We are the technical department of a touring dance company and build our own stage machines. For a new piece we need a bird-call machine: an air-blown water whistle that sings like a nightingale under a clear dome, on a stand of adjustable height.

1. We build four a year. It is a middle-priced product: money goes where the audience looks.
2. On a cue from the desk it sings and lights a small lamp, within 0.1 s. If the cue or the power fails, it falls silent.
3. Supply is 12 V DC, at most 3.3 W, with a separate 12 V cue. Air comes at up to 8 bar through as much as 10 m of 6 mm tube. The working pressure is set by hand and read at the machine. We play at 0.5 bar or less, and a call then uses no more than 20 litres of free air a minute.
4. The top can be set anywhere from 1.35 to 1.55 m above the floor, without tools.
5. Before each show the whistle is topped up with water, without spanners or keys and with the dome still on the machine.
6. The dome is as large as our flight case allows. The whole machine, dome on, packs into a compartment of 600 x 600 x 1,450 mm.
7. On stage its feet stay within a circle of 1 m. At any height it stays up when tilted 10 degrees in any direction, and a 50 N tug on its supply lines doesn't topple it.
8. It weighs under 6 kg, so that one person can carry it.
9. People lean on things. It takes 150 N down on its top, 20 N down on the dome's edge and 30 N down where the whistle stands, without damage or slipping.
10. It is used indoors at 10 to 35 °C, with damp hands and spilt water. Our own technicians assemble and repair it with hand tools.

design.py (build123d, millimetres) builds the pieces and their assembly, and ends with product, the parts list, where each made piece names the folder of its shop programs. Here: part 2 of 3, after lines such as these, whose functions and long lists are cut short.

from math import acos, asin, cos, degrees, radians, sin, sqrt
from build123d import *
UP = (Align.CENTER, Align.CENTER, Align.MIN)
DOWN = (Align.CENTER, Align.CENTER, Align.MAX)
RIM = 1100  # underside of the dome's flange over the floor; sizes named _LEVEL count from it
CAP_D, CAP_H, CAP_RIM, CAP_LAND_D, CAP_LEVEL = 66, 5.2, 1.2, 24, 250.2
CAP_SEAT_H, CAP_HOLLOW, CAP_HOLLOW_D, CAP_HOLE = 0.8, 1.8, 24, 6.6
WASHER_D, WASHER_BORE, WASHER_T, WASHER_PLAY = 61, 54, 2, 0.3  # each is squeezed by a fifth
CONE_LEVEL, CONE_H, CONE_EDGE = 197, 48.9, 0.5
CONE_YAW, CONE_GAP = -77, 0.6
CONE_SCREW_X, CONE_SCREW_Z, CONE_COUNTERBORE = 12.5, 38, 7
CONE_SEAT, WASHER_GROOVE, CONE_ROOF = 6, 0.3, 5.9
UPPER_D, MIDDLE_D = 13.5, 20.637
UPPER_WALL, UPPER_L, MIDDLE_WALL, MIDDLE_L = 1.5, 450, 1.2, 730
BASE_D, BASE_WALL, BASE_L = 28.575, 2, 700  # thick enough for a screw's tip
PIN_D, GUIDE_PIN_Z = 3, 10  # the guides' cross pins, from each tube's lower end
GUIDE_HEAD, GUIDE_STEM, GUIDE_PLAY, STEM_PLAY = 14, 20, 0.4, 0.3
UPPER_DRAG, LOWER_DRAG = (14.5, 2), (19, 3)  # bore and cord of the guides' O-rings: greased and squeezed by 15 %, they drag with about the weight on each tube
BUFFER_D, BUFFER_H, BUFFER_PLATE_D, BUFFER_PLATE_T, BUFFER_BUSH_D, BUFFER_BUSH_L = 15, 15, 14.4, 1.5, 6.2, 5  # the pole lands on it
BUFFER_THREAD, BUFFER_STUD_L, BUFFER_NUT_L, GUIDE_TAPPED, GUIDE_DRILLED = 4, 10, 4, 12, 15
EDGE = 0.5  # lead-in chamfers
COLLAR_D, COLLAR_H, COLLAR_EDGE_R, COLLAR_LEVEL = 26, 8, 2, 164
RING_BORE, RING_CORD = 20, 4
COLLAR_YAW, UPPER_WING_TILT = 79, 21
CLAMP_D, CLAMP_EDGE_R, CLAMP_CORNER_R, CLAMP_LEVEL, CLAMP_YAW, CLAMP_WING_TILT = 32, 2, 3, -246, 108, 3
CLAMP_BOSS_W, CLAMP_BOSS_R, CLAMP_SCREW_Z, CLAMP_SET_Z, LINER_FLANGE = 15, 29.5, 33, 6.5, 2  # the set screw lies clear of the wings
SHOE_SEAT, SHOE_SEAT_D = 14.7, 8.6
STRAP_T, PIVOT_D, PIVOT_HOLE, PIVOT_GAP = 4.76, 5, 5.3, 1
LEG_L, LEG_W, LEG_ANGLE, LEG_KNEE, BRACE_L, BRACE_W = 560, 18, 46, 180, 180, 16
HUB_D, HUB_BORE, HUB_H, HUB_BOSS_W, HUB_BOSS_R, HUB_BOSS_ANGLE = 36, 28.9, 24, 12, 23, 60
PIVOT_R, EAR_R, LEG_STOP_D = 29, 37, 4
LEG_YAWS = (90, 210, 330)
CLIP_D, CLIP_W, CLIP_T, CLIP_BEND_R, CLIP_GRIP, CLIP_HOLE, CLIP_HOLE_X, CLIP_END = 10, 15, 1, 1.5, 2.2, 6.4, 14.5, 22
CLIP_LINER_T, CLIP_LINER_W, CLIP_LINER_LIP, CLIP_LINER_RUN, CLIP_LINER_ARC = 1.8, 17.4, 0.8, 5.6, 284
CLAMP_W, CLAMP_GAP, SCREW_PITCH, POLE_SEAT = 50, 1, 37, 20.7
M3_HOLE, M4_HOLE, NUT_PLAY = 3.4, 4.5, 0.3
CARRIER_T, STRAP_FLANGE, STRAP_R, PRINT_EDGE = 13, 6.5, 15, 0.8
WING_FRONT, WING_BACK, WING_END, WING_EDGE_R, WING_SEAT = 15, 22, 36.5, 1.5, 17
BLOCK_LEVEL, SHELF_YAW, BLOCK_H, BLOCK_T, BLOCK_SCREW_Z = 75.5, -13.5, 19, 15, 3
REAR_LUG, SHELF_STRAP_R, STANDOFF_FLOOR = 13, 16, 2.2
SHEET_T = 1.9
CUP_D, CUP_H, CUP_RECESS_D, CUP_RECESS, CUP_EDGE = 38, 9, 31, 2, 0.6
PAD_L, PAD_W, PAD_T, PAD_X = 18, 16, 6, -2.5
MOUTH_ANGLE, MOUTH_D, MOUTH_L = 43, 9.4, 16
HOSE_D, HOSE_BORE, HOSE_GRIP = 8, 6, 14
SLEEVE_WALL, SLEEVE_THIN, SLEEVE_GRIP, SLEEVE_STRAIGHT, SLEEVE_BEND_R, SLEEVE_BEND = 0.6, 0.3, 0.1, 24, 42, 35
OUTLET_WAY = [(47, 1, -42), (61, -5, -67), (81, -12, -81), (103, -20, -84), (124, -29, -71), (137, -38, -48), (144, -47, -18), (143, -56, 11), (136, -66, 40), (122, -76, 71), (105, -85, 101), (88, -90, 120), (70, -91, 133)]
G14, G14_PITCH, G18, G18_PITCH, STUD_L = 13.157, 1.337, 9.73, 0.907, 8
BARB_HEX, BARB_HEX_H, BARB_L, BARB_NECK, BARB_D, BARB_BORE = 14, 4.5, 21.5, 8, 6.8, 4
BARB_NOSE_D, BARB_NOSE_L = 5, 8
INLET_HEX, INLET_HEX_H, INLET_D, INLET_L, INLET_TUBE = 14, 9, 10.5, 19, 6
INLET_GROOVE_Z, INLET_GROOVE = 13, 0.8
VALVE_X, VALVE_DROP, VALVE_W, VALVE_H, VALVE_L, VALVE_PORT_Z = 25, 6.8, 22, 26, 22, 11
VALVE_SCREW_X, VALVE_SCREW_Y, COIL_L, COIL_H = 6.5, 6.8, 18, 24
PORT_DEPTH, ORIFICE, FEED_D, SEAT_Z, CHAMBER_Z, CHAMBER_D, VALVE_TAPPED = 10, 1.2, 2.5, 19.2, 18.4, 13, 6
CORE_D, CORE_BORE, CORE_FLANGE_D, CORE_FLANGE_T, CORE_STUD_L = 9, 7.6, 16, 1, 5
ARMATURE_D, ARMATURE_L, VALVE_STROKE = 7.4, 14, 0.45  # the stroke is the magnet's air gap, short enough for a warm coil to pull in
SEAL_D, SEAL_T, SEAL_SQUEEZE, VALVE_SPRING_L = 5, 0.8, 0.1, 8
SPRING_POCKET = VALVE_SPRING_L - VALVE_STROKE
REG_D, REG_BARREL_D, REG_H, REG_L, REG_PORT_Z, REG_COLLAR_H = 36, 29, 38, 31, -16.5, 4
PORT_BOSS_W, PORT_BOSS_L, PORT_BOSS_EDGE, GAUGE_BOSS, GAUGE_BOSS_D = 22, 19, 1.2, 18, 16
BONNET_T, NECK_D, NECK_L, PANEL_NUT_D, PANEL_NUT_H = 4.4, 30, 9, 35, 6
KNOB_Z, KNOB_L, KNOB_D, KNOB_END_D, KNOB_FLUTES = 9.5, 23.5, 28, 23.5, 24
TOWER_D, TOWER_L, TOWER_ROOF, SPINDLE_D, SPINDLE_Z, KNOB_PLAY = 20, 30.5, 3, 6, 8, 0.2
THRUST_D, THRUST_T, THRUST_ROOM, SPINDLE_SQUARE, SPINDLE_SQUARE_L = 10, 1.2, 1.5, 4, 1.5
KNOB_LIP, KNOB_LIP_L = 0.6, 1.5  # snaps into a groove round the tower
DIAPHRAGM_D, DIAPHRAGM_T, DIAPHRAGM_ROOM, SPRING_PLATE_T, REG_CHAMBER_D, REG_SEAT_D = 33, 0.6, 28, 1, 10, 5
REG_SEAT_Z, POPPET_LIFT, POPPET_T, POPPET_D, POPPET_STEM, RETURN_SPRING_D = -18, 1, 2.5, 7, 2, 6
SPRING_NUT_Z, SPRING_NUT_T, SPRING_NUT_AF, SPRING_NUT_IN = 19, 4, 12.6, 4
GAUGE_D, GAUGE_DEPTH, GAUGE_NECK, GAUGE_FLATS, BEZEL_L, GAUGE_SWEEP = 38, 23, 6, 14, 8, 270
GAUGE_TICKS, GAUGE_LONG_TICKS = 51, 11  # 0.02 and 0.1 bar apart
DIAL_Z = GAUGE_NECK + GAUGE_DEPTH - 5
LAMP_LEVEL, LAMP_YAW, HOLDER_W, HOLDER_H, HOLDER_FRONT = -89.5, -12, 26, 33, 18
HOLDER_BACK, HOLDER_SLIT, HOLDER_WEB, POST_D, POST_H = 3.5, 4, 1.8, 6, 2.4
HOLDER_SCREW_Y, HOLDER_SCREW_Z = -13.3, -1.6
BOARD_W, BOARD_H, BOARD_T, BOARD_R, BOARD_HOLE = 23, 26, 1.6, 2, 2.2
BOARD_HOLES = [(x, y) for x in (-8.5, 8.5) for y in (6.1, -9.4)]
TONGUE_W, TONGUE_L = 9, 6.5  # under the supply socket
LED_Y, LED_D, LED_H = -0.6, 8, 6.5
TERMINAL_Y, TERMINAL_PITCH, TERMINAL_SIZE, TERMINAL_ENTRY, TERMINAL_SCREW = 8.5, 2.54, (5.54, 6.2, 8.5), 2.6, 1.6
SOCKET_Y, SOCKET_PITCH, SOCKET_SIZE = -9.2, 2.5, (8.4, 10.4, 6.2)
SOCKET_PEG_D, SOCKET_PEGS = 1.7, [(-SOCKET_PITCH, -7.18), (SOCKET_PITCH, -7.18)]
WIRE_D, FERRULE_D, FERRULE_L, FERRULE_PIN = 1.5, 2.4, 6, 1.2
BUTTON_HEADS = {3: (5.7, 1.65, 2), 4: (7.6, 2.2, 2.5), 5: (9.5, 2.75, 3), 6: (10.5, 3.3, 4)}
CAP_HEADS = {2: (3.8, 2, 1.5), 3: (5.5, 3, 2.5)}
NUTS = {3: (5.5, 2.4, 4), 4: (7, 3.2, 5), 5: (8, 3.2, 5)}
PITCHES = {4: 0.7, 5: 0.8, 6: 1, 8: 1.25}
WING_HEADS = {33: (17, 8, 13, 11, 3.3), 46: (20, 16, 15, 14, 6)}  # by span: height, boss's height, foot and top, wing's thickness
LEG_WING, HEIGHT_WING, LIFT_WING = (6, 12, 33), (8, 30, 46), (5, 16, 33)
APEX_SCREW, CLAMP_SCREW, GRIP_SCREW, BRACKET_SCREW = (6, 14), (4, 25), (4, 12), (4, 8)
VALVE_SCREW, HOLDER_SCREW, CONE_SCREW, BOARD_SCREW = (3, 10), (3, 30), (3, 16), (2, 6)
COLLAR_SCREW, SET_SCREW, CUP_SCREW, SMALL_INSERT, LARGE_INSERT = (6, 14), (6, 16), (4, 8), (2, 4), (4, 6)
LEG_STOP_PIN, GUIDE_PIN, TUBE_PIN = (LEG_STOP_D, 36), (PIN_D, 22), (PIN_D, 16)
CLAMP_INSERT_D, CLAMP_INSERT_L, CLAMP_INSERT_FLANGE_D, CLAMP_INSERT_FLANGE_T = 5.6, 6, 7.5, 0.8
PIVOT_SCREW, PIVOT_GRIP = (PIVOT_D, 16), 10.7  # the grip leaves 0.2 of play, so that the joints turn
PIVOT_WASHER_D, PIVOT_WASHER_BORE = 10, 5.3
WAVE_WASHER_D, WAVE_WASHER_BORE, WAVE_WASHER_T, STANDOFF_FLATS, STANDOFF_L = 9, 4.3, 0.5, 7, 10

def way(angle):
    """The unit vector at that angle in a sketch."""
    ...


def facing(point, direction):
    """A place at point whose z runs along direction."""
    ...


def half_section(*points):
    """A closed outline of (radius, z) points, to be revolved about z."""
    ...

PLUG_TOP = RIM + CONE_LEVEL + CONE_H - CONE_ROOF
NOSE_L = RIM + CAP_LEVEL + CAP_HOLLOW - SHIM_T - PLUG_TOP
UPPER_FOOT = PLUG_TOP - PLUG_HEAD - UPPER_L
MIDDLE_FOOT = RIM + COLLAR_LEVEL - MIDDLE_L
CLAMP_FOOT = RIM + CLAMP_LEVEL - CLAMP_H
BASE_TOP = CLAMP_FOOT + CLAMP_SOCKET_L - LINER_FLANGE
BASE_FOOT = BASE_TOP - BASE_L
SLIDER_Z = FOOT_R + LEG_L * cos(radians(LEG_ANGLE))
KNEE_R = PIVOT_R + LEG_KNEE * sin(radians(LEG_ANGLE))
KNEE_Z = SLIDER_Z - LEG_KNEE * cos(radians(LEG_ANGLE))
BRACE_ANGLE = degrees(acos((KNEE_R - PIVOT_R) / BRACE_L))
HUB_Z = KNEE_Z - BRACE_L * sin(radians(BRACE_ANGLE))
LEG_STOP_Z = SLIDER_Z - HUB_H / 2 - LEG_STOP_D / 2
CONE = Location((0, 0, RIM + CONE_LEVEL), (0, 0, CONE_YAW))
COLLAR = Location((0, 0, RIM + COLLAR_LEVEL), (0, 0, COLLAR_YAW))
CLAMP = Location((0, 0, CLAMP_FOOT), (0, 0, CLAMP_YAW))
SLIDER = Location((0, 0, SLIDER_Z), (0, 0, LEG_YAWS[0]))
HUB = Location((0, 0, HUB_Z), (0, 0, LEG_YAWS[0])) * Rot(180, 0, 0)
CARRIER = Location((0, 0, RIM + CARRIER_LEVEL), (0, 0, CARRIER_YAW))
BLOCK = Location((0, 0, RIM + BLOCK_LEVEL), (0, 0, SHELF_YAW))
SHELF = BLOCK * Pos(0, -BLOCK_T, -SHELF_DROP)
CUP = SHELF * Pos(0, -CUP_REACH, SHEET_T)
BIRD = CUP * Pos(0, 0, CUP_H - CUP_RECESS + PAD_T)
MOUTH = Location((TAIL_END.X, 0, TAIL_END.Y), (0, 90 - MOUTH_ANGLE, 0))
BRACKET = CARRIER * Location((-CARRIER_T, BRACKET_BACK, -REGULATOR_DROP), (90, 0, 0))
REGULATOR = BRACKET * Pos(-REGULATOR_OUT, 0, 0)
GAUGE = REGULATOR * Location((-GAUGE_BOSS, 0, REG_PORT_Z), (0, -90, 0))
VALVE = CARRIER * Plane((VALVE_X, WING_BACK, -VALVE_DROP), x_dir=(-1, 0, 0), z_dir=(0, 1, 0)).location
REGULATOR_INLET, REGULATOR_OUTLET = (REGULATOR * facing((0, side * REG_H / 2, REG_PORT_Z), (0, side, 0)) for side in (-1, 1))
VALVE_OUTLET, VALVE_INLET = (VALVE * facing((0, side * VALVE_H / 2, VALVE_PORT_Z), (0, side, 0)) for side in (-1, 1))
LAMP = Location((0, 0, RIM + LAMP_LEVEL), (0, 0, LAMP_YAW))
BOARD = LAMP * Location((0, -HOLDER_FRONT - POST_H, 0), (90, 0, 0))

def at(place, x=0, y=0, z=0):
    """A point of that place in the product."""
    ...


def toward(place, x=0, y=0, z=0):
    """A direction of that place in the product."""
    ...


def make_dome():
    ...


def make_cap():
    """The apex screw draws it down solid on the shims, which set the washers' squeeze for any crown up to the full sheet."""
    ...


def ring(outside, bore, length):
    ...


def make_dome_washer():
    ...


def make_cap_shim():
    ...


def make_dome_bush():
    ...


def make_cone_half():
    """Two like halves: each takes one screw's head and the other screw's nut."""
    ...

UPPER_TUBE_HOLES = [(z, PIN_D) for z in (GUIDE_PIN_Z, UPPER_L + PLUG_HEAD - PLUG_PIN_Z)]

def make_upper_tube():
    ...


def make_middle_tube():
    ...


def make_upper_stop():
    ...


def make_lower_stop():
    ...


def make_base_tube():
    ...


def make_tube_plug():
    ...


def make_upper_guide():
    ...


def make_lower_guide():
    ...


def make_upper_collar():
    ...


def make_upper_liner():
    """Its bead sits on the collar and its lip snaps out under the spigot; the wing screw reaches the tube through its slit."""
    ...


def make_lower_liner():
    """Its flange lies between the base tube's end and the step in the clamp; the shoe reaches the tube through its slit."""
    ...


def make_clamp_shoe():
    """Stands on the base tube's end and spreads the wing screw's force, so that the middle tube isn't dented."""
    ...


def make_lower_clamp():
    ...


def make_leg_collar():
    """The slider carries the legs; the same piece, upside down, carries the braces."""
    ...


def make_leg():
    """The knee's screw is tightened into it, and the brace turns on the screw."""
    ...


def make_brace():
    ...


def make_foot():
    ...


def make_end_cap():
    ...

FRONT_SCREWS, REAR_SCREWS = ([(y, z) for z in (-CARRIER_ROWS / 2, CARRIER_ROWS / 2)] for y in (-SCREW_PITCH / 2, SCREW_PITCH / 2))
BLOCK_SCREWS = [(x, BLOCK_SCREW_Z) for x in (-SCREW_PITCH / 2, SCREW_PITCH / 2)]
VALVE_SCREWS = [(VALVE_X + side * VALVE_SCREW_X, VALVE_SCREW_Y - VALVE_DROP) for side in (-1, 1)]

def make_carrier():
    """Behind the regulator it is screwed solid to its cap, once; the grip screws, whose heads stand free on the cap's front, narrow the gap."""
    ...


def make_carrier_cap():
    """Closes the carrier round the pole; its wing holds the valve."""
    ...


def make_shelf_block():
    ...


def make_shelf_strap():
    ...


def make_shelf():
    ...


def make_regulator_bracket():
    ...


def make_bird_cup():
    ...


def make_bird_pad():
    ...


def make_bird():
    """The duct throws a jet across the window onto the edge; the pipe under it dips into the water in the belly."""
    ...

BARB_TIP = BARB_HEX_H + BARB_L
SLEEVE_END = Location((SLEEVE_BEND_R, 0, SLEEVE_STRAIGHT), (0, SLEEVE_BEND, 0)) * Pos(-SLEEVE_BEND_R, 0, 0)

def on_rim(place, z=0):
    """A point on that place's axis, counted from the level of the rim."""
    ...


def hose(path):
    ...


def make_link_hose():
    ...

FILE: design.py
def make_outlet_hose():
    mouth = BIRD * MOUTH
    with BuildLine() as path:
        first = Line(on_rim(VALVE_OUTLET, BARB_TIP - HOSE_GRIP), on_rim(VALVE_OUTLET, BARB_TIP))
        loop = Spline(first @ 1, *OUTLET_WAY, on_rim(mouth * SLEEVE_END), tangents=((0, 0, -1), toward(mouth * SLEEVE_END, z=-1)), tangent_scalars=(1, 1))
        bend = TangentArc(loop @ 1, on_rim(mouth, SLEEVE_STRAIGHT), tangent=loop % 1)
        Line(bend @ 1, on_rim(mouth, MOUTH_L))
    return hose(path.wire())


def make_tail_sleeve():
    """As shrunk over the bird's mouthpiece and the hose, which butts on it; free, it would shrink on to 6.4."""
    mouth, pipe, straight = MOUTH_D / 2, HOSE_D / 2, SLEEVE_STRAIGHT
    with BuildPart() as sleeve:
        revolve(half_section((mouth - SLEEVE_GRIP, EDGE), (mouth + SLEEVE_WALL, EDGE), (mouth + SLEEVE_WALL, MOUTH_L + EDGE), (pipe + SLEEVE_WALL, MOUTH_L + 2),
                             (pipe + SLEEVE_WALL, straight), (pipe, straight), (pipe, MOUTH_L + 1.5), (mouth - SLEEVE_GRIP, MOUTH_L)), Axis.Z)
        with BuildSketch(Plane.XY.offset(straight)):
            Circle(pipe + SLEEVE_THIN)
            Circle(pipe, mode=Mode.SUBTRACT)
        revolve(axis=Axis((SLEEVE_BEND_R, 0, straight), (0, 1, 0)), revolution_arc=SLEEVE_BEND)
    return sleeve.part


def hexagon_stud(flats, height):
    """A hexagon with turned corners on an R1/4 stud."""
    with BuildPart() as part:
        with BuildSketch():
            RegularPolygon(flats / 2, 6, major_radius=False)
        extrude(amount=height)
        Cone(0.475 * flats + 1.7 * height, 0.475 * flats, height, align=UP, mode=Mode.INTERSECT)
        Cylinder(G14 / 2, STUD_L, align=DOWN)
        chamfer(part.edges().group_by(Axis.Z)[0], 0.8)
    return part.part


def make_hose_barb():
    with BuildPart() as barb:
        add(hexagon_stud(BARB_HEX, BARB_HEX_H))
        with Locations((0, 0, BARB_HEX_H)):
            Cylinder(HOSE_BORE / 2, BARB_NECK + 1, align=UP)
        with Locations((0, 0, BARB_TIP - BARB_NOSE_L)):
            Cone(BARB_D / 2, HOSE_BORE / 2 - 0.1, BARB_L - BARB_NECK - BARB_NOSE_L, align=DOWN)
            Cone(BARB_D / 2, BARB_NOSE_D / 2, BARB_NOSE_L, align=UP)
        Hole(BARB_BORE / 2)
    return barb.part


def make_air_inlet():
    with BuildPart() as inlet:
        add(hexagon_stud(INLET_HEX, INLET_HEX_H))
        Cylinder(INLET_D / 2, INLET_L, align=UP)
        chamfer(inlet.edges().group_by(Axis.Z)[-1], EDGE)
        with Locations((0, 0, INLET_GROOVE_Z)):
            add(ring(INLET_D, INLET_D - 2 * INLET_GROOVE, INLET_GROOVE), mode=Mode.SUBTRACT)  # over the release collar
        with Locations((0, 0, INLET_L)):
            CounterBoreHole(BARB_BORE / 2, INLET_TUBE / 2, 15)  # takes 6 mm air line
    return inlet.part


# Solenoid valve

ARMATURE_TOP = SEAT_Z + ARMATURE_L
POLE_FACE = ARMATURE_TOP + VALVE_STROKE
COIL_END = VALVE_L + COIL_L
LEAD_BOSS = (0, COIL_H / 2 + 2.5, COIL_END - 5)


def make_valve_body():
    feed = CHAMBER_D / 2 - FEED_D / 2 - 0.5
    with BuildPart() as body:
        Box(VALVE_W, VALVE_H, VALVE_L, align=UP)
        chamfer(body.edges().filter_by(Axis.Z), 0.6)
        with Locations((0, 0, VALVE_L)):
            CounterBoreHole(CHAMBER_D / 2, CORE_FLANGE_D / 2, CORE_FLANGE_T, VALVE_L - CHAMBER_Z)
        with Locations((0, 0, CHAMBER_Z)):
            Cone(FEED_D, ORIFICE / 2 + 0.5, SEAT_Z - CHAMBER_Z, align=UP)  # the seat
        for side, x, d in ((1, feed, FEED_D), (-1, 0, ORIFICE)):
            with Locations(facing((0, side * VALVE_H / 2, VALVE_PORT_Z), (0, side, 0))):
                Cylinder(G14 / 2, PORT_DEPTH, align=DOWN, mode=Mode.SUBTRACT)
            with Locations(facing((x, -side * FEED_D / 2, VALVE_PORT_Z), (0, side, 0))):
                Cylinder(FEED_D / 2 + 0.2, VALVE_H / 4, align=UP, mode=Mode.SUBTRACT)
            with Locations((x, 0, VALVE_PORT_Z)):
                Cylinder(d / 2 - 0.01, SEAT_Z - VALVE_PORT_Z, align=UP, mode=Mode.SUBTRACT)
        with Locations((-VALVE_SCREW_X, VALVE_SCREW_Y), (VALVE_SCREW_X, VALVE_SCREW_Y)):
            Cylinder(1.5, VALVE_TAPPED, align=UP, mode=Mode.SUBTRACT)  # M3
    return body.part


def make_valve_core():
    """The tube in which the armature slides, closed by the fixed pole and its stud."""
    floor = VALVE_L - CORE_FLANGE_T
    with BuildPart() as core:
        revolve(half_section((CORE_BORE / 2, floor), (CORE_FLANGE_D / 2, floor), (CORE_FLANGE_D / 2, VALVE_L), (CORE_D / 2, VALVE_L), (CORE_D / 2, COIL_END),
                             (3, COIL_END), (3, COIL_END + CORE_STUD_L), (0, COIL_END + CORE_STUD_L), (0, POLE_FACE), (CORE_BORE / 2, POLE_FACE)), Axis.Z)
    return core.part


def make_valve_armature():
    with BuildPart() as armature:
        with Locations((0, 0, SEAT_Z)):
            Cylinder(ARMATURE_D / 2, ARMATURE_L, align=UP)
            Cylinder(SEAL_D / 2, SEAL_T, align=UP, mode=Mode.SUBTRACT)
        with Locations((0, 0, ARMATURE_TOP)):
            Hole(2, SPRING_POCKET)
        with Locations((ARMATURE_D / 2, 0, SEAT_Z)):
            Box(1.6, 1, ARMATURE_L, align=UP, mode=Mode.SUBTRACT)  # vents the room behind it
    return armature.part


def make_valve_seal():
    with BuildPart() as seal:
        with Locations((0, 0, SEAT_Z - SEAL_SQUEEZE)):
            Cylinder(SEAL_D / 2, SEAL_T + SEAL_SQUEEZE, align=UP)
    return seal.part


def make_valve_spring():
    """11 long when free, it holds the seal on its seat with 1.5 N."""
    return ring(3.6, 2.8, VALVE_SPRING_L)


def make_valve_coil():
    with BuildPart() as coil:
        with Locations((0, 0, VALVE_L)):
            Box(VALVE_W, COIL_H, COIL_L, align=UP)
        fillet(coil.edges().filter_by(Axis.Z), 1.5)
        with BuildSketch(Plane.XZ.offset(-COIL_H / 2)):
            with Locations((0, LEAD_BOSS[2] - 3)):
                RectangleRounded(9, 13, 2)
        extrude(amount=COIL_H / 2 - LEAD_BOSS[1], mode=Mode.ADD)  # where the leads come out
        with Locations((0, 0, COIL_END)):
            Hole(CORE_D / 2 + 0.05, COIL_L)
    return coil.part


def make_valve_nut():
    with BuildPart() as nut:
        with BuildSketch(Plane.XY.offset(COIL_END)):
            Circle(7)
            with PolarLocations(7.4, 12):
                Circle(0.9, mode=Mode.SUBTRACT)
            Circle(3, mode=Mode.SUBTRACT)
        extrude(amount=CORE_STUD_L - 1)
    return nut.part


def make_valve_indicator():
    with BuildPart() as lens:
        with Locations(facing((0, LEAD_BOSS[1], LEAD_BOSS[2] - 3), (0, 1, 0))):
            Cylinder(1.6, 4, align=UP)
        fillet(lens.edges().group_by(Axis.Y)[-1], 1.4)
    return lens.part


# Regulator and gauge

DIAPHRAGM_Z = -BONNET_T - DIAPHRAGM_T
POPPET_Z = REG_SEAT_Z - POPPET_LIFT - POPPET_T
REG_FLOOR = 2 - REG_L
MAIN_SPRING_Z = SPRING_PLATE_T - BONNET_T
THRUST_Z = TOWER_L - TOWER_ROOF
KNOB_SEAT = TOWER_L + KNOB_PLAY
SPRING_NUT_RANGE = [-SPRING_NUT_IN, THRUST_Z - THRUST_ROOM - SPRING_NUT_Z - SPRING_NUT_T]


def make_regulator_body():
    chamber, seat, room = REG_CHAMBER_D / 2, REG_SEAT_D / 2, DIAPHRAGM_ROOM / 2
    pocket, guide = RETURN_SPRING_D / 2 + 0.1, POPPET_STEM / 2 + 0.05
    with BuildPart() as body:
        with Locations((0, 0, REG_PORT_Z)):
            Box(PORT_BOSS_W, REG_H, PORT_BOSS_L)
        chamfer(body.edges(), PORT_BOSS_EDGE)
        with Locations((0, 0, -BONNET_T)):
            Cylinder(REG_BARREL_D / 2, REG_L - BONNET_T, align=DOWN)
            chamfer(body.edges().group_by(Axis.Z)[0], PORT_BOSS_EDGE)
            Cylinder(REG_D / 2, REG_COLLAR_H + DIAPHRAGM_T, align=DOWN)
            Hole(DIAPHRAGM_D / 2, DIAPHRAGM_T)
        with Locations(facing((0, 0, REG_PORT_Z), (-1, 0, 0))):
            Cylinder(GAUGE_BOSS_D / 2, GAUGE_BOSS, align=UP)
        revolve(half_section((0, REG_FLOOR), (pocket, REG_FLOOR), (pocket, REG_FLOOR + 3), (chamber, REG_FLOOR + 3), (chamber, REG_SEAT_Z), (seat, REG_SEAT_Z),
                             (seat, REG_SEAT_Z + 2), (chamber, REG_SEAT_Z + 2), (chamber, DIAPHRAGM_Z - 5), (guide, DIAPHRAGM_Z - 5), (guide, DIAPHRAGM_Z - 2),
                             (room, DIAPHRAGM_Z - 2), (room, DIAPHRAGM_Z), (0, DIAPHRAGM_Z)), Axis.Z, mode=Mode.SUBTRACT)
        with Locations((chamber - 1.5, 0, DIAPHRAGM_Z)):
            Hole(0.75, 6)  # brings the outlet's pressure under the diaphragm
        for direction, reach, d, drilled, z in (((0, 1, 0), REG_H / 2, G14, 4, 3.5), ((0, -1, 0), REG_H / 2, G14, 4, -4), ((-1, 0, 0), GAUGE_BOSS, G18, 2, 2.5)):
            with Locations(facing(Vector(direction) * reach + Vector(0, 0, REG_PORT_Z), direction)):
                Cylinder(d / 2, PORT_DEPTH + 1.5, align=DOWN, mode=Mode.SUBTRACT)
            with Locations(facing((0, 0, REG_PORT_Z + z), direction)):
                Cylinder(drilled / 2, reach - PORT_DEPTH, align=UP, mode=Mode.SUBTRACT)
    return body.part


def make_regulator_bonnet():
    with BuildPart() as bonnet:
        revolve(half_section((DIAPHRAGM_ROOM / 2, -BONNET_T), (REG_D / 2, -BONNET_T), (REG_D / 2, 0), (NECK_D / 2, 0), (NECK_D / 2, NECK_L), (TOWER_D / 2, NECK_L), (TOWER_D / 2, TOWER_L),
                             (SPINDLE_D / 2 + 0.1, TOWER_L), (SPINDLE_D / 2 + 0.1, SPRING_NUT_Z - SPRING_NUT_IN), (SPRING_NUT_AF / 2 - 0.1, SPRING_NUT_Z - SPRING_NUT_IN),
                             (SPRING_NUT_AF / 2 - 0.1, -2), (DIAPHRAGM_ROOM / 2, -2)), Axis.Z)
        with BuildSketch(Plane.XY.offset(SPRING_NUT_Z - SPRING_NUT_IN)):
            RegularPolygon(SPRING_NUT_AF / 2 + 0.1, 6, major_radius=False)  # keeps the spring nut from turning
        extrude(amount=SPRING_NUT_RANGE[1] - SPRING_NUT_RANGE[0] + SPRING_NUT_T, mode=Mode.SUBTRACT)
        with Locations((0, 0, THRUST_Z)):
            Cylinder(THRUST_D / 2 + 0.2, THRUST_ROOM, align=DOWN, mode=Mode.SUBTRACT)
        with Locations((0, 0, NECK_L)):
            add(ring(TOWER_D, TOWER_D - 2 * KNOB_LIP, KNOB_Z + KNOB_LIP_L + KNOB_PLAY - NECK_L), mode=Mode.SUBTRACT)
        with Locations(facing((0, 0, 1.5 - BONNET_T), (0, -1, 0))):
            Cylinder(0.7, REG_D, align=UP, mode=Mode.SUBTRACT)  # vent
    return bonnet.part


def make_regulator_knob():
    end = KNOB_Z + KNOB_L
    with BuildPart() as knob:
        with Locations((0, 0, KNOB_Z)):
            Cone(KNOB_D / 2, KNOB_END_D / 2, KNOB_L, align=UP)
        chamfer(knob.edges().group_by(Axis.Z)[-1], EDGE)
        lean = degrees(asin((KNOB_D - KNOB_END_D) / 2 / KNOB_L))
        with Locations(*[Rot(0, 0, 360 * k / KNOB_FLUTES) * Location((KNOB_END_D / 2 + 0.3, 0, end), (0, -lean, 0)) for k in range(KNOB_FLUTES)]):
            Cylinder(0.8, 2 * KNOB_L - 8, mode=Mode.SUBTRACT)
        with BuildSketch(Plane.XY.offset(end)):
            for radius in (7.5, 4):
                Circle(radius)
                Circle(radius - 0.8, mode=Mode.SUBTRACT)
        extrude(amount=-0.4, mode=Mode.SUBTRACT)
        with Locations((0, 0, KNOB_Z)):
            Cylinder(TOWER_D / 2 + 0.1 - KNOB_LIP, KNOB_LIP_L, align=UP, mode=Mode.SUBTRACT)
        with Locations((0, 0, KNOB_SEAT)):
            Cylinder(TOWER_D / 2 + 0.1, KNOB_SEAT - KNOB_Z - KNOB_LIP_L, align=DOWN, mode=Mode.SUBTRACT)
            Box(SPINDLE_SQUARE, SPINDLE_SQUARE, SPINDLE_SQUARE_L, align=UP, mode=Mode.SUBTRACT)
    return knob.part


def make_regulator_spindle():
    """Its collar bears under the tower's roof and takes the spring's thrust; the knob sits on its square."""
    with BuildPart() as spindle:
        with Locations((0, 0, KNOB_SEAT)):
            Cylinder(SPINDLE_D / 2, KNOB_SEAT - SPINDLE_Z, align=DOWN)  # M6, left-handed
            Box(SPINDLE_SQUARE, SPINDLE_SQUARE, SPINDLE_SQUARE_L, align=UP)
        with Locations((0, 0, THRUST_Z)):
            Cylinder(THRUST_D / 2, THRUST_T, align=DOWN)
    return spindle.part


def make_regulator_spring_nut():
    with BuildPart() as nut:
        with BuildSketch(Plane.XY.offset(SPRING_NUT_Z)):
            RegularPolygon(SPRING_NUT_AF / 2, 6, major_radius=False)
            Circle(SPINDLE_D / 2, mode=Mode.SUBTRACT)
        extrude(amount=SPRING_NUT_T)
    return nut.part


def make_regulator_spring():
    """26 long when free, 6 N/mm; each turn of the knob adds a seventh of a bar."""
    return ring(11.6, 8.8, SPRING_NUT_Z - MAIN_SPRING_Z)


def make_regulator_diaphragm():
    with BuildPart() as diaphragm:
        with Locations((0, 0, DIAPHRAGM_Z)):
            Cylinder(DIAPHRAGM_D / 2, DIAPHRAGM_T, align=UP)
            Cylinder(DIAPHRAGM_ROOM / 3, DIAPHRAGM_T + SPRING_PLATE_T, align=UP)
    return diaphragm.part


def make_regulator_poppet():
    with BuildPart() as poppet:
        with Locations((0, 0, POPPET_Z)):
            Cylinder(POPPET_D / 2, POPPET_T, align=UP)
            Cylinder(POPPET_STEM / 2, DIAPHRAGM_Z - POPPET_Z, align=UP)
    return poppet.part


def make_regulator_return_spring():
    """12 long when free, it keeps the poppet against the diaphragm."""
    return ring(RETURN_SPRING_D, RETURN_SPRING_D - 1, POPPET_Z - REG_FLOOR)


def make_panel_nut():
    with BuildPart() as nut:
        with BuildSketch():
            Circle(PANEL_NUT_D / 2)
            with PolarLocations(PANEL_NUT_D / 2, 12, 15):
                Rectangle(1.6, 4, mode=Mode.SUBTRACT)
            Circle(NECK_D / 2, mode=Mode.SUBTRACT)
        extrude(amount=PANEL_NUT_H)
    return nut.part


def make_gauge_stem():
    with BuildPart() as stem:
        Box(GAUGE_FLATS, GAUGE_FLATS, GAUGE_NECK, align=UP)
        Cylinder(G18 / 2, STUD_L, align=DOWN)
        chamfer(stem.edges().group_by(Axis.Z)[0], EDGE)
        Cylinder(1, STUD_L, align=DOWN, mode=Mode.SUBTRACT)
    return stem.part


def make_gauge_case():
    with BuildPart() as case:
        with Locations((0, 0, GAUGE_NECK)):
            Cylinder(GAUGE_D / 2 - 1, GAUGE_DEPTH - 2, align=UP)
        fillet(case.edges().group_by(Axis.Z)[0], 2)
        with Locations((0, 0, DIAL_Z)):
            Cylinder(GAUGE_D / 2 - 2.5, GAUGE_DEPTH, align=UP, mode=Mode.SUBTRACT)
            Cylinder(0.8, 6, mode=Mode.SUBTRACT)  # the pointer's bearing
    return case.part


def make_gauge_bezel():
    front, outside = GAUGE_NECK + GAUGE_DEPTH, GAUGE_D / 2
    with BuildPart() as bezel:
        revolve(half_section((outside - 1, front - BEZEL_L), (outside, front - BEZEL_L), (outside, front), (outside - 3, front), (outside - 3, front - 1), (outside - 1, front - 1)), Axis.Z)
        fillet(bezel.edges().group_by(Axis.Z)[-1].sort_by(SortBy.RADIUS)[-1], 1.2)
    return bezel.part


def make_gauge_window():
    with BuildPart() as window:
        with Locations((0, 0, GAUGE_NECK + GAUGE_DEPTH - 2)):
            Cylinder(GAUGE_D / 2 - 1, 1, align=UP)
    return window.part


def make_gauge_dial():
    with BuildPart() as dial:
        with BuildSketch(Plane.XY.offset(DIAL_Z)):
            Circle(GAUGE_D / 2 - 2.6)
            Circle(1, mode=Mode.SUBTRACT)
            with PolarLocations(0.385 * GAUGE_D, GAUGE_TICKS, -45, GAUGE_SWEEP, endpoint=True):
                Rectangle(1.2, 0.25, mode=Mode.SUBTRACT)
            with PolarLocations(0.37 * GAUGE_D, GAUGE_LONG_TICKS, -45, GAUGE_SWEEP, endpoint=True):
                Rectangle(2.4, 0.5, mode=Mode.SUBTRACT)
        extrude(amount=0.5)
    return dial.part


def make_gauge_pointer():
    with BuildPart() as pointer:
        with BuildSketch(Plane.XY.offset(DIAL_Z + 1)):
            Circle(2)
            Polygon((-1, -5), (1, -5), (0.2, 14), (-0.2, 14), align=None, rotation=GAUGE_SWEEP / 2)
        extrude(amount=0.5)
        with Locations((0, 0, DIAL_Z + 1)):
            Cylinder(0.75, 4, align=DOWN)
    return pointer.part


# Lamp


def make_lamp_holder():
    """The cross screw draws its jaws tight on the pole; without screw and board they spring off it sideways."""
    with BuildPart() as holder:
        with Locations((0, HOLDER_BACK, 0)):
            Box(HOLDER_W, HOLDER_FRONT + HOLDER_BACK, HOLDER_H, align=(Align.CENTER, Align.MAX, Align.CENTER))
        chamfer(holder.edges().filter_by(Axis.Z), PRINT_EDGE)
        Hole(POLE_SEAT / 2)
        chamfer(holder.edges().filter_by(GeomType.CIRCLE), EDGE)
        Box(HOLDER_SLIT, HOLDER_FRONT - HOLDER_WEB, HOLDER_H, align=(Align.CENTER, Align.MAX, Align.CENTER), mode=Mode.SUBTRACT)
        with Locations(facing((0, HOLDER_SCREW_Y, HOLDER_SCREW_Z), (1, 0, 0))):
            Cylinder(M3_HOLE / 2, HOLDER_W, mode=Mode.SUBTRACT)
        with BuildSketch(Plane.YZ.offset(-HOLDER_W / 2)):
            with Locations((HOLDER_SCREW_Y, HOLDER_SCREW_Z)):
                RegularPolygon((NUTS[3][0] + NUT_PLAY) / 2, 6, major_radius=False)
        extrude(amount=NUTS[3][2], mode=Mode.SUBTRACT)
        with Locations(*[facing((x, -HOLDER_FRONT - POST_H, z), (0, -1, 0)) for x, z in BOARD_HOLES]):
            Cylinder(POST_D / 2, POST_H, align=DOWN)
            Cylinder(1.5, 5.5, align=DOWN, mode=Mode.SUBTRACT)  # for M2 inserts
    return holder.part


def board_outline():
    with BuildSketch() as outline:
        RectangleRounded(BOARD_W, BOARD_H, BOARD_R)
        with Locations((0, -BOARD_H / 2)):
            RectangleRounded(TONGUE_W, 2 * TONGUE_L, 1)
        fillet([v for v in outline.vertices() if abs(v.Y + BOARD_H / 2) < 0.01 and abs(v.X) < TONGUE_W / 2 + 0.01], 1)
    return outline.sketch


def make_lamp_board():
    with BuildPart() as board:
        extrude(board_outline(), BOARD_T)
        with Locations(*BOARD_HOLES):
            Hole(BOARD_HOLE / 2)
        with Locations(*[(x, SOCKET_Y + y) for x, y in SOCKET_PEGS]):
            Hole(SOCKET_PEG_D / 2)
    return board.part


def make_led():
    with BuildPart() as led:
        Cylinder(LED_D / 2, LED_H, align=UP)
        fillet(led.edges().group_by(Axis.Z)[-1], LED_D / 2 - 0.2)
        Cylinder(LED_D / 2 + 0.5, 1.2, align=UP)
    return led.part


def make_coil_terminal():
    width, depth, height = TERMINAL_SIZE
    poles = [side * TERMINAL_PITCH / 2 for side in (-1, 1)]
    with BuildPart() as terminal:
        Box(width, depth, height, align=UP)
        chamfer(terminal.edges().filter_by(Axis.X).group_by(Axis.Z)[-1], 2, 1.2)
        with Locations(*[(x, 0, height) for x in poles]):
            CounterBoreHole(TERMINAL_SCREW / 2, 1.1, 2.8, height - TERMINAL_ENTRY)
        with Locations(*[facing((x, depth / 2, TERMINAL_ENTRY), (0, 1, 0)) for x in poles]):
            Hole(FERRULE_PIN / 2, 5)
    return terminal.part


def make_terminal_screw():
    """Its tip is at z = 0."""
    with BuildPart() as part:
        Cylinder(TERMINAL_SCREW / 2, 3, align=UP)
        with Locations((0, 0, 3)):
            Cylinder(1, 1.4, align=UP)
        with Locations((0, 0, 4.4)):
            Box(2, 0.4, 1.2, mode=Mode.SUBTRACT)
    return part.part


def make_ferrule():
    with BuildPart() as ferrule:
        Cylinder(FERRULE_D / 2, FERRULE_L, align=UP)
        Cylinder(FERRULE_PIN / 2, 4.5, align=DOWN)
        with Locations((0, 0, FERRULE_L)):
            Hole(WIRE_D / 2 + 0.1, FERRULE_L - 1)
    return ferrule.part


def make_supply_socket():
    """Three keyed poles at 2.5 mm (Molex Nano-Fit), with the mouth downward."""
    width, depth, height = SOCKET_SIZE
    with BuildPart() as socket:
        with Locations((0, -depth / 2, 0)):
            Box(width, depth, height, align=UP)
        with BuildSketch(Plane.XZ.offset(depth)):
            with Locations(*[(k * SOCKET_PITCH, 2) for k in (-1, 0, 1)]):
                Rectangle(2.1, 2.4)
            with Locations((0, height - 1.5)):
                Rectangle(4, 1.6)  # the plug's latch
        extrude(amount=-6, mode=Mode.SUBTRACT)
        with Locations(*SOCKET_PEGS):
            Cylinder(SOCKET_PEG_D / 2 - 0.05, BOARD_T, align=DOWN)
    return socket.part


# Standard parts


def screw(d, length, head, domed):
    across, height, key = head
    with BuildPart() as part:
        Cylinder(across / 2, height, align=UP)
        if domed:
            rise, flat = 0.85 * height, 0.2 * across
            drop = (across**2 / 4 - flat**2 - rise**2) / (2 * rise)
            with Locations((0, 0, height - rise - drop)):
                Sphere(sqrt(across**2 / 4 + drop**2), mode=Mode.INTERSECT)
        else:
            chamfer(part.edges().group_by(Axis.Z)[-1], 0.07 * d)
        Cylinder(d / 2, length, align=DOWN)
        chamfer(part.edges().group_by(Axis.Z)[0], 0.11 * d)
        with BuildSketch(Plane.XY.offset(height)):
            RegularPolygon(key / 2, 6, major_radius=False)
        extrude(amount=-0.6 * height, mode=Mode.SUBTRACT)
    return part.part


def make_button_screw(d, length):
    return screw(d, length, BUTTON_HEADS[d], True)


def make_cap_screw(d, length):
    return screw(d, length, CAP_HEADS[d], False)


def make_set_screw(d, length):
    with BuildPart() as part:
        Cylinder(d / 2, length, align=DOWN)
        chamfer(part.edges().group_by(Axis.Z)[0], 0.15 * d)
        with BuildSketch():
            RegularPolygon(d / 4, 6, major_radius=False)
        extrude(amount=-d / 2, mode=Mode.SUBTRACT)
    return part.part


def make_lock_nut(d):
    flats, hexagon, height = NUTS[d]
    with BuildPart() as part:
        with BuildSketch():
            RegularPolygon(flats / 2, 6, major_radius=False)
        extrude(amount=hexagon)
        Cylinder(0.47 * flats, height, align=UP)
        chamfer(part.edges().group_by(Axis.Z)[-1], 0.1 * d)
        Hole(d / 2)
    return part.part


def make_insert(d, length):
    with BuildPart() as part:
        Cylinder(d / 2 + 0.5, length, align=DOWN)
        Hole(d / 2)
    return part.part


def make_clamp_insert():
    """Set from the far side, so that the screw pulls its flange on to the plastic."""
    with BuildPart() as part:
        Cylinder(CLAMP_INSERT_FLANGE_D / 2, CLAMP_INSERT_FLANGE_T, align=UP)
        Cylinder(CLAMP_INSERT_D / 2, CLAMP_INSERT_L, align=DOWN)
        Hole(CLAMP_SCREW[0] / 2)
    return part.part

def make_wing_screw(d, length, span):
    """The boss's seat is z = 0 and the wings spread along x."""
    lobe, (height, boss, foot, top, thickness) = 0.165 * span, WING_HEADS[span]
    with BuildPart() as part:
        Cone(foot / 2, top / 2, boss, align=UP)
        for side in (-1, 1):
            with BuildSketch(Plane.XZ):
                with Locations((side * (span / 2 - lobe), height - lobe)):
                    Circle(lobe)
                with Locations((side * top / 4, 0.55 * boss)):
                    Rectangle(top / 4, 0.7 * boss)
                make_hull()
            extrude(amount=thickness / 2, both=True)
        Cylinder(d / 2, length, align=DOWN)
        chamfer(part.edges().group_by(Axis.Z)[0], 0.6 * PITCHES[d])
    return part.part


def make_spring_pin(d, length):
    with BuildPart() as pin:
        Cylinder(d / 2, length)
        chamfer(pin.edges().filter_by(GeomType.CIRCLE), 0.1 * d)
        Hole(0.3 * d)
        with Locations((0, -d / 2, 0)):
            Box(0.12 * d, d, length, mode=Mode.SUBTRACT)
    return pin.part


def make_o_ring(bore, cord):
    with BuildPart() as part:
        Torus((bore + cord) / 2, cord / 2)
    return part.part


def make_standoff():
    with BuildPart() as part:
        Cylinder(0.59 * STANDOFF_FLATS, STANDOFF_L, align=UP)
        chamfer(part.edges().filter_by(GeomType.CIRCLE), 0.08 * STANDOFF_FLATS)
        with BuildSketch():
            RegularPolygon(STANDOFF_FLATS / 2, 6, major_radius=False, rotation=30)
        extrude(amount=STANDOFF_L, mode=Mode.INTERSECT)
        Hole(GRIP_SCREW[0] / 2)
    return part.part


def make_buffer_stud():
    with BuildPart() as part:
        Cylinder(BUFFER_PLATE_D / 2, BUFFER_PLATE_T, align=UP)
        Cylinder(BUFFER_THREAD / 2, BUFFER_STUD_L, align=DOWN)
        chamfer(part.edges().group_by(Axis.Z)[0], EDGE)
    return part.part


def make_buffer_rubber():
    with BuildPart() as part:
        with Locations((0, 0, BUFFER_PLATE_T)):
            Cylinder(BUFFER_D / 2, BUFFER_H - 2 * BUFFER_PLATE_T, align=UP)
        with Locations((0, 0, BUFFER_H)):
            Hole(BUFFER_BUSH_D / 2, BUFFER_BUSH_L)
    return part.part


def make_buffer_plate():
    with BuildPart() as part:
        with Locations((0, 0, BUFFER_H)):
            Cylinder(BUFFER_PLATE_D / 2, BUFFER_PLATE_T, align=DOWN)
            Cylinder(BUFFER_BUSH_D / 2, BUFFER_BUSH_L, align=DOWN)
            Hole(BUFFER_THREAD / 2, BUFFER_NUT_L)
    return part.part


CLIP_AXIS_Z = CLIP_D / 2 + CLIP_LINER_T + CLIP_T


def make_clip_band():
    """Its lower leg lies on z = 0, and the lines run through its loop along y."""
    loop, bend, upper_leg = CLIP_AXIS_Z - CLIP_T / 2, CLIP_BEND_R + CLIP_T / 2, CLIP_GRIP - CLIP_T / 2
    fall = degrees(asin((CLIP_AXIS_Z - upper_leg - bend) / (loop + bend)))
    knee = (loop + bend) * way(fall).X
    with BuildPart() as band:
        with BuildLine(Plane.XZ) as path:
            Line((CLIP_END, CLIP_T / 2), (0, CLIP_T / 2))
            CenterArc((0, CLIP_AXIS_Z), loop, -90, -270 - fall)
            CenterArc((knee, upper_leg + bend), bend, 180 - fall, 90 + fall)
            Line((knee, upper_leg), (CLIP_END, upper_leg))
        with BuildSketch(Plane((CLIP_END, 0, CLIP_T / 2), x_dir=(0, 1, 0), z_dir=(-1, 0, 0))):
            Rectangle(CLIP_W, CLIP_T)
        sweep(path=path.line)
        with Locations((CLIP_HOLE_X, 0, CLIP_GRIP)):
            Hole(CLIP_HOLE / 2, CLIP_GRIP)
        fillet(band.edges().filter_by(Axis.Z).group_by(Axis.X)[-1], 0.4 * CLIP_W)
    return band.part


def make_clip_liner():
    """A rubber channel whose lips grip the band's edges."""
    with BuildPart() as liner:
        with BuildSketch(Plane.YZ) as channel:
            with Locations((0, -CLIP_LINER_LIP)):
                Rectangle(CLIP_LINER_W, CLIP_LINER_LIP + CLIP_T + CLIP_LINER_T, align=(Align.CENTER, Align.MIN))
            with Locations((0, CLIP_T / 2)):
                Rectangle(CLIP_W + 0.1, CLIP_T + 0.1, mode=Mode.SUBTRACT)
            Rectangle(CLIP_W - 4, 2 * CLIP_T, mode=Mode.SUBTRACT)
        extrude(amount=CLIP_LINER_RUN)
        revolve(channel.sketch, axis=Axis((0, 0, CLIP_AXIS_Z), (0, 1, 0)), revolution_arc=CLIP_LINER_ARC)
        split(bisect_by=Plane.XY)
    return liner.part


if __name__ == "__main__":
    legs = [Rot(0, 0, yaw) for yaw in LEG_YAWS]
    leg_places = [leg * Location((PIVOT_R, PIVOT_GAP / 2 + STRAP_T, SLIDER_Z), (90, 0, LEG_ANGLE - 90)) for leg in legs]
    pivots = [leg * facing((r, 0, z), (0, 1, 0)) for r, z in ((PIVOT_R, HUB_Z), (PIVOT_R, SLIDER_Z), (KNEE_R, KNEE_Z)) for leg in legs]
    # On the fixed leg collar the heads lie on the braces' side, as a nut would come too near the clip; at the knees they bear on the legs
    pivot_seats = [place * Rot(180, 0, 0) for place in pivots[:3]] + pivots[3:6] + [place * Pos(0, 0, PIVOT_GAP / 2 + STRAP_T - PIVOT_GRIP / 2) for place in pivots[6:]]
    across = Rot(0, 90, 0)
    base, middle, upper = Location((0, 0, BASE_FOOT), (0, 0, LEG_YAWS[0] - HUB_BOSS_ANGLE)), Pos(0, 0, MIDDLE_FOOT), Location((0, 0, UPPER_FOOT), (0, 0, CONE_YAW))
    clip = HUB * Plane(way(HUB_BOSS_ANGLE) * HUB_BOSS_R, x_dir=way(HUB_BOSS_ANGLE + 90), z_dir=way(HUB_BOSS_ANGLE)).location * Pos(-CLIP_HOLE_X, 0, 0)
    pole_buffer = middle * Location((0, 0, -GUIDE_HEAD), (180, 0, 0))
    leg_screw = SLIDER * facing(way(HUB_BOSS_ANGLE) * (BASE_D / 2 + LEG_WING[1]), way(HUB_BOSS_ANGLE))
    height_screw = CLAMP * Pos(SHOE_SEAT + HEIGHT_WING[1], 0, CLAMP_SCREW_Z) * across * Rot(0, 0, -CLAMP_WING_TILT)
    lift_screw = COLLAR * Pos(UPPER_D / 2 + LIFT_WING[1], 0, COLLAR_H / 2) * across * Rot(0, 0, UPPER_WING_TILT)
    cones = [CONE, CONE * Rot(0, 0, 180)]
    ferrules = [BOARD * facing((side * TERMINAL_PITCH / 2, TERMINAL_Y + TERMINAL_SIZE[1] / 2, BOARD_T + TERMINAL_ENTRY), (0, 1, 0)) for side in (-1, 1)]
    barbs = [REGULATOR_OUTLET, VALVE_INLET, VALVE_OUTLET]
    grip_seats = [CARRIER * facing((STRAP_FLANGE, y, z), (1, 0, 0)) for y, z in FRONT_SCREWS]
    shelf_seats = [BLOCK * facing((x, -BLOCK_T - SHEET_T, z), (0, -1, 0)) for x, z in BLOCK_SCREWS]

    leg, brace, foot, leg_collar = make_leg(), make_brace(), make_foot(), make_leg_collar()
    pivot_screw, nut_m5 = make_button_screw(*PIVOT_SCREW), make_lock_nut(PIVOT_D)
    cone_half, dome_washer, barb, ferrule, pivot_washer = make_cone_half(), make_dome_washer(), make_hose_barb(), make_ferrule(), ring(PIVOT_WASHER_D, PIVOT_WASHER_BORE, PIVOT_GAP)
    clamp_screw, bracket_screw, valve_screw = make_button_screw(*CLAMP_SCREW), make_button_screw(*BRACKET_SCREW), make_button_screw(*VALVE_SCREW)
    grip_screw, wave_washer, standoff = make_button_screw(*GRIP_SCREW), ring(WAVE_WASHER_D, WAVE_WASHER_BORE, WAVE_WASHER_T), make_standoff()
    cone_screw, board_screw, terminal_screw = make_cap_screw(*CONE_SCREW), make_cap_screw(*BOARD_SCREW), make_terminal_screw()
    nut_m3, nut_m4, insert_m2, clamp_insert, tube_pin = make_lock_nut(3), make_lock_nut(4), make_insert(*SMALL_INSERT), make_clamp_insert(), make_spring_pin(*TUBE_PIN)

    assembly = Compound(children=[
        base * make_base_tube(),  # Base tube-1
        base * make_end_cap(),  # End cap-1
        HUB * leg_collar,  # Leg collar-1
        SLIDER * leg_collar,  # Leg collar-2
        clip * make_clip_band(),  # Clip band-1
        clip * make_clip_liner(),  # Clip liner-1
        clip * Pos(CLIP_HOLE_X, 0, CLIP_GRIP) * make_button_screw(*COLLAR_SCREW),  # Collar screw-1
        leg_screw * make_wing_screw(*LEG_WING),  # Leg wing screw-1
        base * Pos(0, 0, LEG_STOP_Z - BASE_FOOT) * across * make_spring_pin(*LEG_STOP_PIN),  # Leg stop pin-1
        *[place * leg for place in leg_places],  # Leg
        *[place * Location((PIVOT_R, -PIVOT_GAP / 2, HUB_Z), (90, 0, BRACE_ANGLE)) * brace for place in legs],  # Brace
        *[place * Pos(LEG_L, 0, STRAP_T / 2) * foot for place in leg_places],  # Foot
        *[seat * Pos(0, 0, PIVOT_GRIP / 2) * pivot_screw for seat in pivot_seats],  # Pivot screw
        *[seat * Location((0, 0, -PIVOT_GRIP / 2), (180, 0, 0)) * nut_m5 for seat in pivot_seats],  # Nut M5
        *[place * Pos(0, 0, -PIVOT_GAP / 2) * pivot_washer for place in pivots],  # Pivot washer
        CLAMP * make_lower_clamp(),  # Lower clamp-1
        CLAMP * Pos(0, 0, BASE_TOP - CLAMP_FOOT) * make_clamp_shoe(),  # Clamp shoe-1
        CLAMP * Pos(0, 0, BASE_TOP - CLAMP_FOOT) * make_lower_liner(),  # Lower liner-1
        CLAMP * Pos(BASE_D / 2 + SET_SCREW[1], 0, CLAMP_SET_Z) * across * make_set_screw(*SET_SCREW),  # Set screw-1
        height_screw * make_wing_screw(*HEIGHT_WING),  # Height wing screw-1
        middle * make_middle_tube(),  # Middle tube-1
        middle * make_lower_guide(),  # Lower guide-1
        middle * Pos(0, 0, -GUIDE_HEAD / 2) * make_o_ring(*LOWER_DRAG),  # Lower drag ring-1
        pole_buffer * make_buffer_stud(),  # Buffer stud-1
        pole_buffer * make_buffer_rubber(),  # Buffer rubber-1
        pole_buffer * make_buffer_plate(),  # Buffer plate-1
        middle * Pos(0, 0, GUIDE_PIN_Z) * across * make_spring_pin(*GUIDE_PIN),  # Guide pin-1
        middle * make_lower_stop(),  # Lower stop-1
        COLLAR * make_upper_collar(),  # Upper collar-1
        COLLAR * Pos(0, 0, COLLAR_H) * make_upper_liner(),  # Upper liner-1
        COLLAR * Pos(0, 0, -RING_CORD / 2) * make_o_ring(RING_BORE, RING_CORD),  # Buffer ring-1
        lift_screw * make_wing_screw(*LIFT_WING),  # Lift wing screw-1
        upper * make_upper_tube(),  # Upper tube-1
        upper * make_upper_guide(),  # Upper guide-1
        upper * Pos(0, 0, -GUIDE_HEAD / 2) * make_o_ring(*UPPER_DRAG),  # Upper drag ring-1
        upper * Location((0, 0, UPPER_L), (180, 0, 0)) * make_tube_plug(),  # Tube plug-1
        *[upper * Pos(0, 0, z) * across * tube_pin for z, _ in UPPER_TUBE_HOLES],  # Tube pin
        upper * make_upper_stop(),  # Upper stop-1
        *[place * cone_half for place in cones],  # Cone half
        *[place * Location((CONE_SCREW_X, -CONE_SEAT, CONE_SCREW_Z), (90, 0, 0)) * cone_screw for place in cones],  # Cone screw
        *[place * Location((-CONE_SCREW_X, -CONE_SEAT, CONE_SCREW_Z), (90, 0, 0)) * nut_m3 for place in cones],  # Nut M3
        *[Pos(0, 0, RIM + z) * dome_washer for z in (CONE_LEVEL + CONE_H - WASHER_GROOVE, CAP_LEVEL + CAP_SEAT_H - WASHER_T)],  # Dome washer
        CONE * Pos(0, 0, CONE_H) * make_dome_bush(),  # Dome bush-1
        Pos(0, 0, RIM) * make_dome(),  # Dome-1
        Pos(0, 0, PLUG_TOP + NOSE_L) * make_cap_shim(),  # Cap shim-1
        Pos(0, 0, RIM + CAP_LEVEL) * make_cap(),  # Cap-1
        Pos(0, 0, RIM + CAP_LEVEL + CAP_H) * make_button_screw(*APEX_SCREW),  # Apex screw-1
        CARRIER * make_carrier(),  # Carrier-1
        CARRIER * make_carrier_cap(),  # Carrier cap-1
        *[CARRIER * facing((-CARRIER_T - SHEET_T, y, z), (-1, 0, 0)) * bracket_screw for y, z in FRONT_SCREWS],  # Bracket screw
        *[CARRIER * Pos(STANDOFF_FLOOR - CARRIER_T, y, z) * across * standoff for y, z in FRONT_SCREWS],  # Standoff
        *[seat * wave_washer for seat in grip_seats + shelf_seats],  # Wave washer
        *[seat * Pos(0, 0, WAVE_WASHER_T) * grip_screw for seat in grip_seats],  # Grip screw
        *[CARRIER * facing((-CARRIER_T, y, z), (-1, 0, 0)) * clamp_screw for y, z in REAR_SCREWS],  # Clamp screw
        *[CARRIER * Pos(STRAP_FLANGE, y, z) * across * Rot(0, 0, 30) * nut_m4 for y, z in REAR_SCREWS],  # Nut M4
        BRACKET * make_regulator_bracket(),  # Regulator bracket-1
        REGULATOR * make_regulator_body(),  # Regulator body-1
        REGULATOR * make_regulator_bonnet(),  # Regulator bonnet-1
        REGULATOR * make_regulator_diaphragm(),  # Regulator diaphragm-1
        REGULATOR * make_regulator_poppet(),  # Regulator poppet-1
        REGULATOR * Pos(0, 0, REG_FLOOR) * make_regulator_return_spring(),  # Regulator return spring-1
        REGULATOR * Pos(0, 0, MAIN_SPRING_Z) * make_regulator_spring(),  # Regulator spring-1
        REGULATOR * make_regulator_spring_nut(),  # Regulator spring nut-1
        REGULATOR * make_regulator_spindle(),  # Regulator spindle-1
        REGULATOR * make_regulator_knob(),  # Regulator knob-1
        REGULATOR * Pos(0, 0, SHEET_T) * make_panel_nut(),  # Panel nut-1
        REGULATOR_INLET * make_air_inlet(),  # Air inlet-1
        GAUGE * make_gauge_stem(),  # Gauge stem-1
        GAUGE * make_gauge_case(),  # Gauge case-1
        GAUGE * make_gauge_bezel(),  # Gauge bezel-1
        GAUGE * make_gauge_window(),  # Gauge window-1
        GAUGE * make_gauge_dial(),  # Gauge dial-1
        GAUGE * make_gauge_pointer(),  # Gauge pointer-1
        VALVE * make_valve_body(),  # Valve body-1
        VALVE * make_valve_core(),  # Valve core-1
        VALVE * make_valve_armature(),  # Valve armature-1
        VALVE * make_valve_seal(),  # Valve seal-1
        VALVE * Pos(0, 0, ARMATURE_TOP - SPRING_POCKET) * make_valve_spring(),  # Valve spring-1
        VALVE * make_valve_coil(),  # Valve coil-1
        VALVE * make_valve_nut(),  # Valve nut-1
        VALVE * make_valve_indicator(),  # Valve indicator-1
        *[CARRIER * Location((x, WING_SEAT, z), (90, 0, 0)) * valve_screw for x, z in VALVE_SCREWS],  # Valve screw
        *[place * barb for place in barbs],  # Hose barb
        Pos(0, 0, RIM) * make_link_hose(),  # Link hose-1
        Pos(0, 0, RIM) * make_outlet_hose(),  # Outlet hose-1
        BLOCK * make_shelf_block(),  # Shelf block-1
        BLOCK * make_shelf_strap(),  # Shelf strap-1
        SHELF * make_shelf(),  # Shelf-1
        *[seat * Pos(0, 0, WAVE_WASHER_T) * clamp_screw for seat in shelf_seats],  # Clamp screw
        *[BLOCK * Location((x, STRAP_FLANGE, z), (-90, 0, 0)) * clamp_insert for x, z in BLOCK_SCREWS],  # Clamp insert
        CUP * make_bird_cup(),  # Bird cup-1
        CUP * Rot(180, 0, 0) * make_insert(*LARGE_INSERT),  # Insert M4-1
        CUP * Location((0, 0, -SHEET_T), (180, 0, 0)) * make_button_screw(*CUP_SCREW),  # Cup screw-1
        CUP * Pos(PAD_X, 0, CUP_H - CUP_RECESS) * make_bird_pad(),  # Bird pad-1
        BIRD * make_bird(),  # Bird-1
        BIRD * MOUTH * make_tail_sleeve(),  # Tail sleeve-1
        LAMP * make_lamp_holder(),  # Lamp holder-1
        LAMP * Pos(HOLDER_W / 2, HOLDER_SCREW_Y, HOLDER_SCREW_Z) * across * make_button_screw(*HOLDER_SCREW),  # Holder screw-1
        LAMP * Location((NUTS[3][2] - HOLDER_W / 2, HOLDER_SCREW_Y, HOLDER_SCREW_Z), (0, -90, 30)) * nut_m3,  # Nut M3-3
        *[BOARD * Pos(x, y) * insert_m2 for x, y in BOARD_HOLES],  # Insert M2
        BOARD * make_lamp_board(),  # Lamp board-1
        *[BOARD * Pos(x, y, BOARD_T) * board_screw for x, y in BOARD_HOLES],  # Board screw
        BOARD * Pos(0, LED_Y, BOARD_T) * make_led(),  # LED-1
        BOARD * Pos(0, TERMINAL_Y, BOARD_T) * make_coil_terminal(),  # Coil terminal-1
        BOARD * Pos(0, SOCKET_Y, BOARD_T) * make_supply_socket(),  # Supply socket-1
        *[place * ferrule for place in ferrules],  # Ferrule
        *[BOARD * Pos(side * TERMINAL_PITCH / 2, TERMINAL_Y, BOARD_T + TERMINAL_ENTRY + FERRULE_PIN / 2) * terminal_screw for side in (-1, 1)],  # Terminal screw
    ])

    def copies(name, count, first=1):
        return [f"{name}-{k}" for k in range(first, first + count)]

    def made(material, finish, name):
        return name, {"folder": name.lower().replace(" ", "_"), "material": material, "finish": finish}

    def thread(male, d, pitch, start, end):
        return {"male": male, "d": d, "pitch": pitch, "from": list(start), "to": list(end)}

    def unit(name, material, finish, grams, *threads, **more):
        return {"bought": name, "material": material, "finish": finish, "grams": grams, **({"threads": list(threads)} if threads else {}), **more}

    def bright(standard, *sizes):
        return {"bought": f"{standard} M" + "x".join(map(str, sizes)), "finish": "stainless steel"}

    def wing_screw(d, length, span, grams, kind="DIN 316"):
        return unit(f"wing screw M{d} x {length}, {kind}, {span} across the wings, chromed steel", "steel", "chrome", grams, thread(True, d, PITCHES[d], (0, 0, -length), (0, 0, 0)))

    def spring_pin(d, length):
        return unit(f"slotted spring pin ISO 8752 {d} x {length}", "spring steel", "oiled spring steel", round(0.0037 * d * d * length, 1), flexible=True)

    def o_ring(bore, cord):
        return {"bought": f"ORING {bore}x{cord}", "finish": "black rubber"}

    def reading(turns):
        """Where the gauge's pointer stands when the knob has been turned so far."""
        return round(GAUGE_SWEEP * (SPRING_NUT_RANGE[1] - turns) / (SPRING_NUT_RANGE[1] - SPRING_NUT_RANGE[0]))

    def port(d, pitch, mouth, inward, depth):
        return thread(False, d, pitch, mouth, Vector(mouth) + Vector(inward) * depth)

    def put(names, source=None, travel=0, **more):
        return {"put": [names] if isinstance(names, str) else names, **({"from": source, "travel": travel} if source is not None else {}), **more}

    A_VALVE = f"solenoid valve 2/2, direct acting, closed at rest, G1/4, orifice {ORIFICE}, 0 to 7 bar, 12 V DC 3 W"
    A_REGULATOR = "miniature air pressure regulator G1/4, 0 to 1 bar from 10 bar, with panel nut"
    A_GAUGE = "miniature air gauge 38 with chromed bezel, 0 to 1 bar, class 2.5, R1/8"
    A_HOSE = "clear PVC air hose 6 x 8, 6 bar"
    A_BUFFER = f"rubber buffer mount {BUFFER_D} x {BUFFER_H} M{BUFFER_THREAD}, stud {BUFFER_STUD_L} mm and tapped hole"
    A_CLIP = f"P-clip {CLIP_D} mm, band {CLIP_W} wide, rubber-lined steel, M6"
    STEEL, TUBE_STEEL, BLACK, ABOVE, BELOW = "mild steel S235", "structural steel S355", "black plastic", (0, 0, 1), (0, 0, -1)
    stud = thread(True, G14, G14_PITCH, (0, 0, 0), (0, 0, -STUD_L))
    valve_parts = [f"Valve {n}-1" for n in ("body", "core", "armature", "seal", "spring", "coil", "nut", "indicator")]
    regulator_parts = [f"Regulator {n}-1" for n in ("body", "bonnet", "diaphragm", "poppet", "return spring", "spring", "spring nut", "spindle", "knob")]
    gauge_parts = [f"Gauge {n}-1" for n in ("stem", "case", "bezel", "window", "dial", "pointer")]
    buffer_parts, clip_parts = [f"Buffer {n}-1" for n in ("stud", "rubber", "plate")], ["Clip band-1", "Clip liner-1"]
    board_parts = ["LED-1", "Coil terminal-1", "Supply socket-1"]
    hand_set = {"height": height_screw, "lift": lift_screw, "leg": leg_screw}

    def coil_lead(side, ferrule_place, sag):
        """From the coil, round its end and down to the board."""
        x = side * WIRE_D * 0.6
        return {"d": WIRE_D, "finish": "black rubber", "through": [
            ["carrier", at(VALVE, x, LEAD_BOSS[1], LEAD_BOSS[2] + 1), toward(VALVE, 0, 0.6, 0.8)],
            ["carrier", at(VALVE, x - 2, COIL_H / 2 + 2, COIL_END + 5), toward(VALVE, -0.2, -0.7, 0.7)],
            ["carrier", at(VALVE, x - 5, 0, COIL_END + 9), toward(VALVE, 0, -1, 0)],
            ["carrier", at(VALVE, x - 4, -COIL_H / 2 - 4, COIL_END + 4), toward(VALVE, 0.1, -0.8, -0.6)],
            ["carrier", (44, 15 + x, RIM - 4 - sag), (-0.7, -0.3, -0.7)],
            ["carrier", (12, -14 + x, RIM - 37 + x), (-0.6, -0.45, -0.65)],
            ["carrier", at(ferrule_place, z=FERRULE_L + 4), (0, 0, -1)],
            ["carrier", at(ferrule_place, z=1), (0, 0, -1)]]}

    product = {
        "name": "Noostopia bird-call machine, nightingale: an air-blown water whistle under a clear dome",
        "yearly": 4,
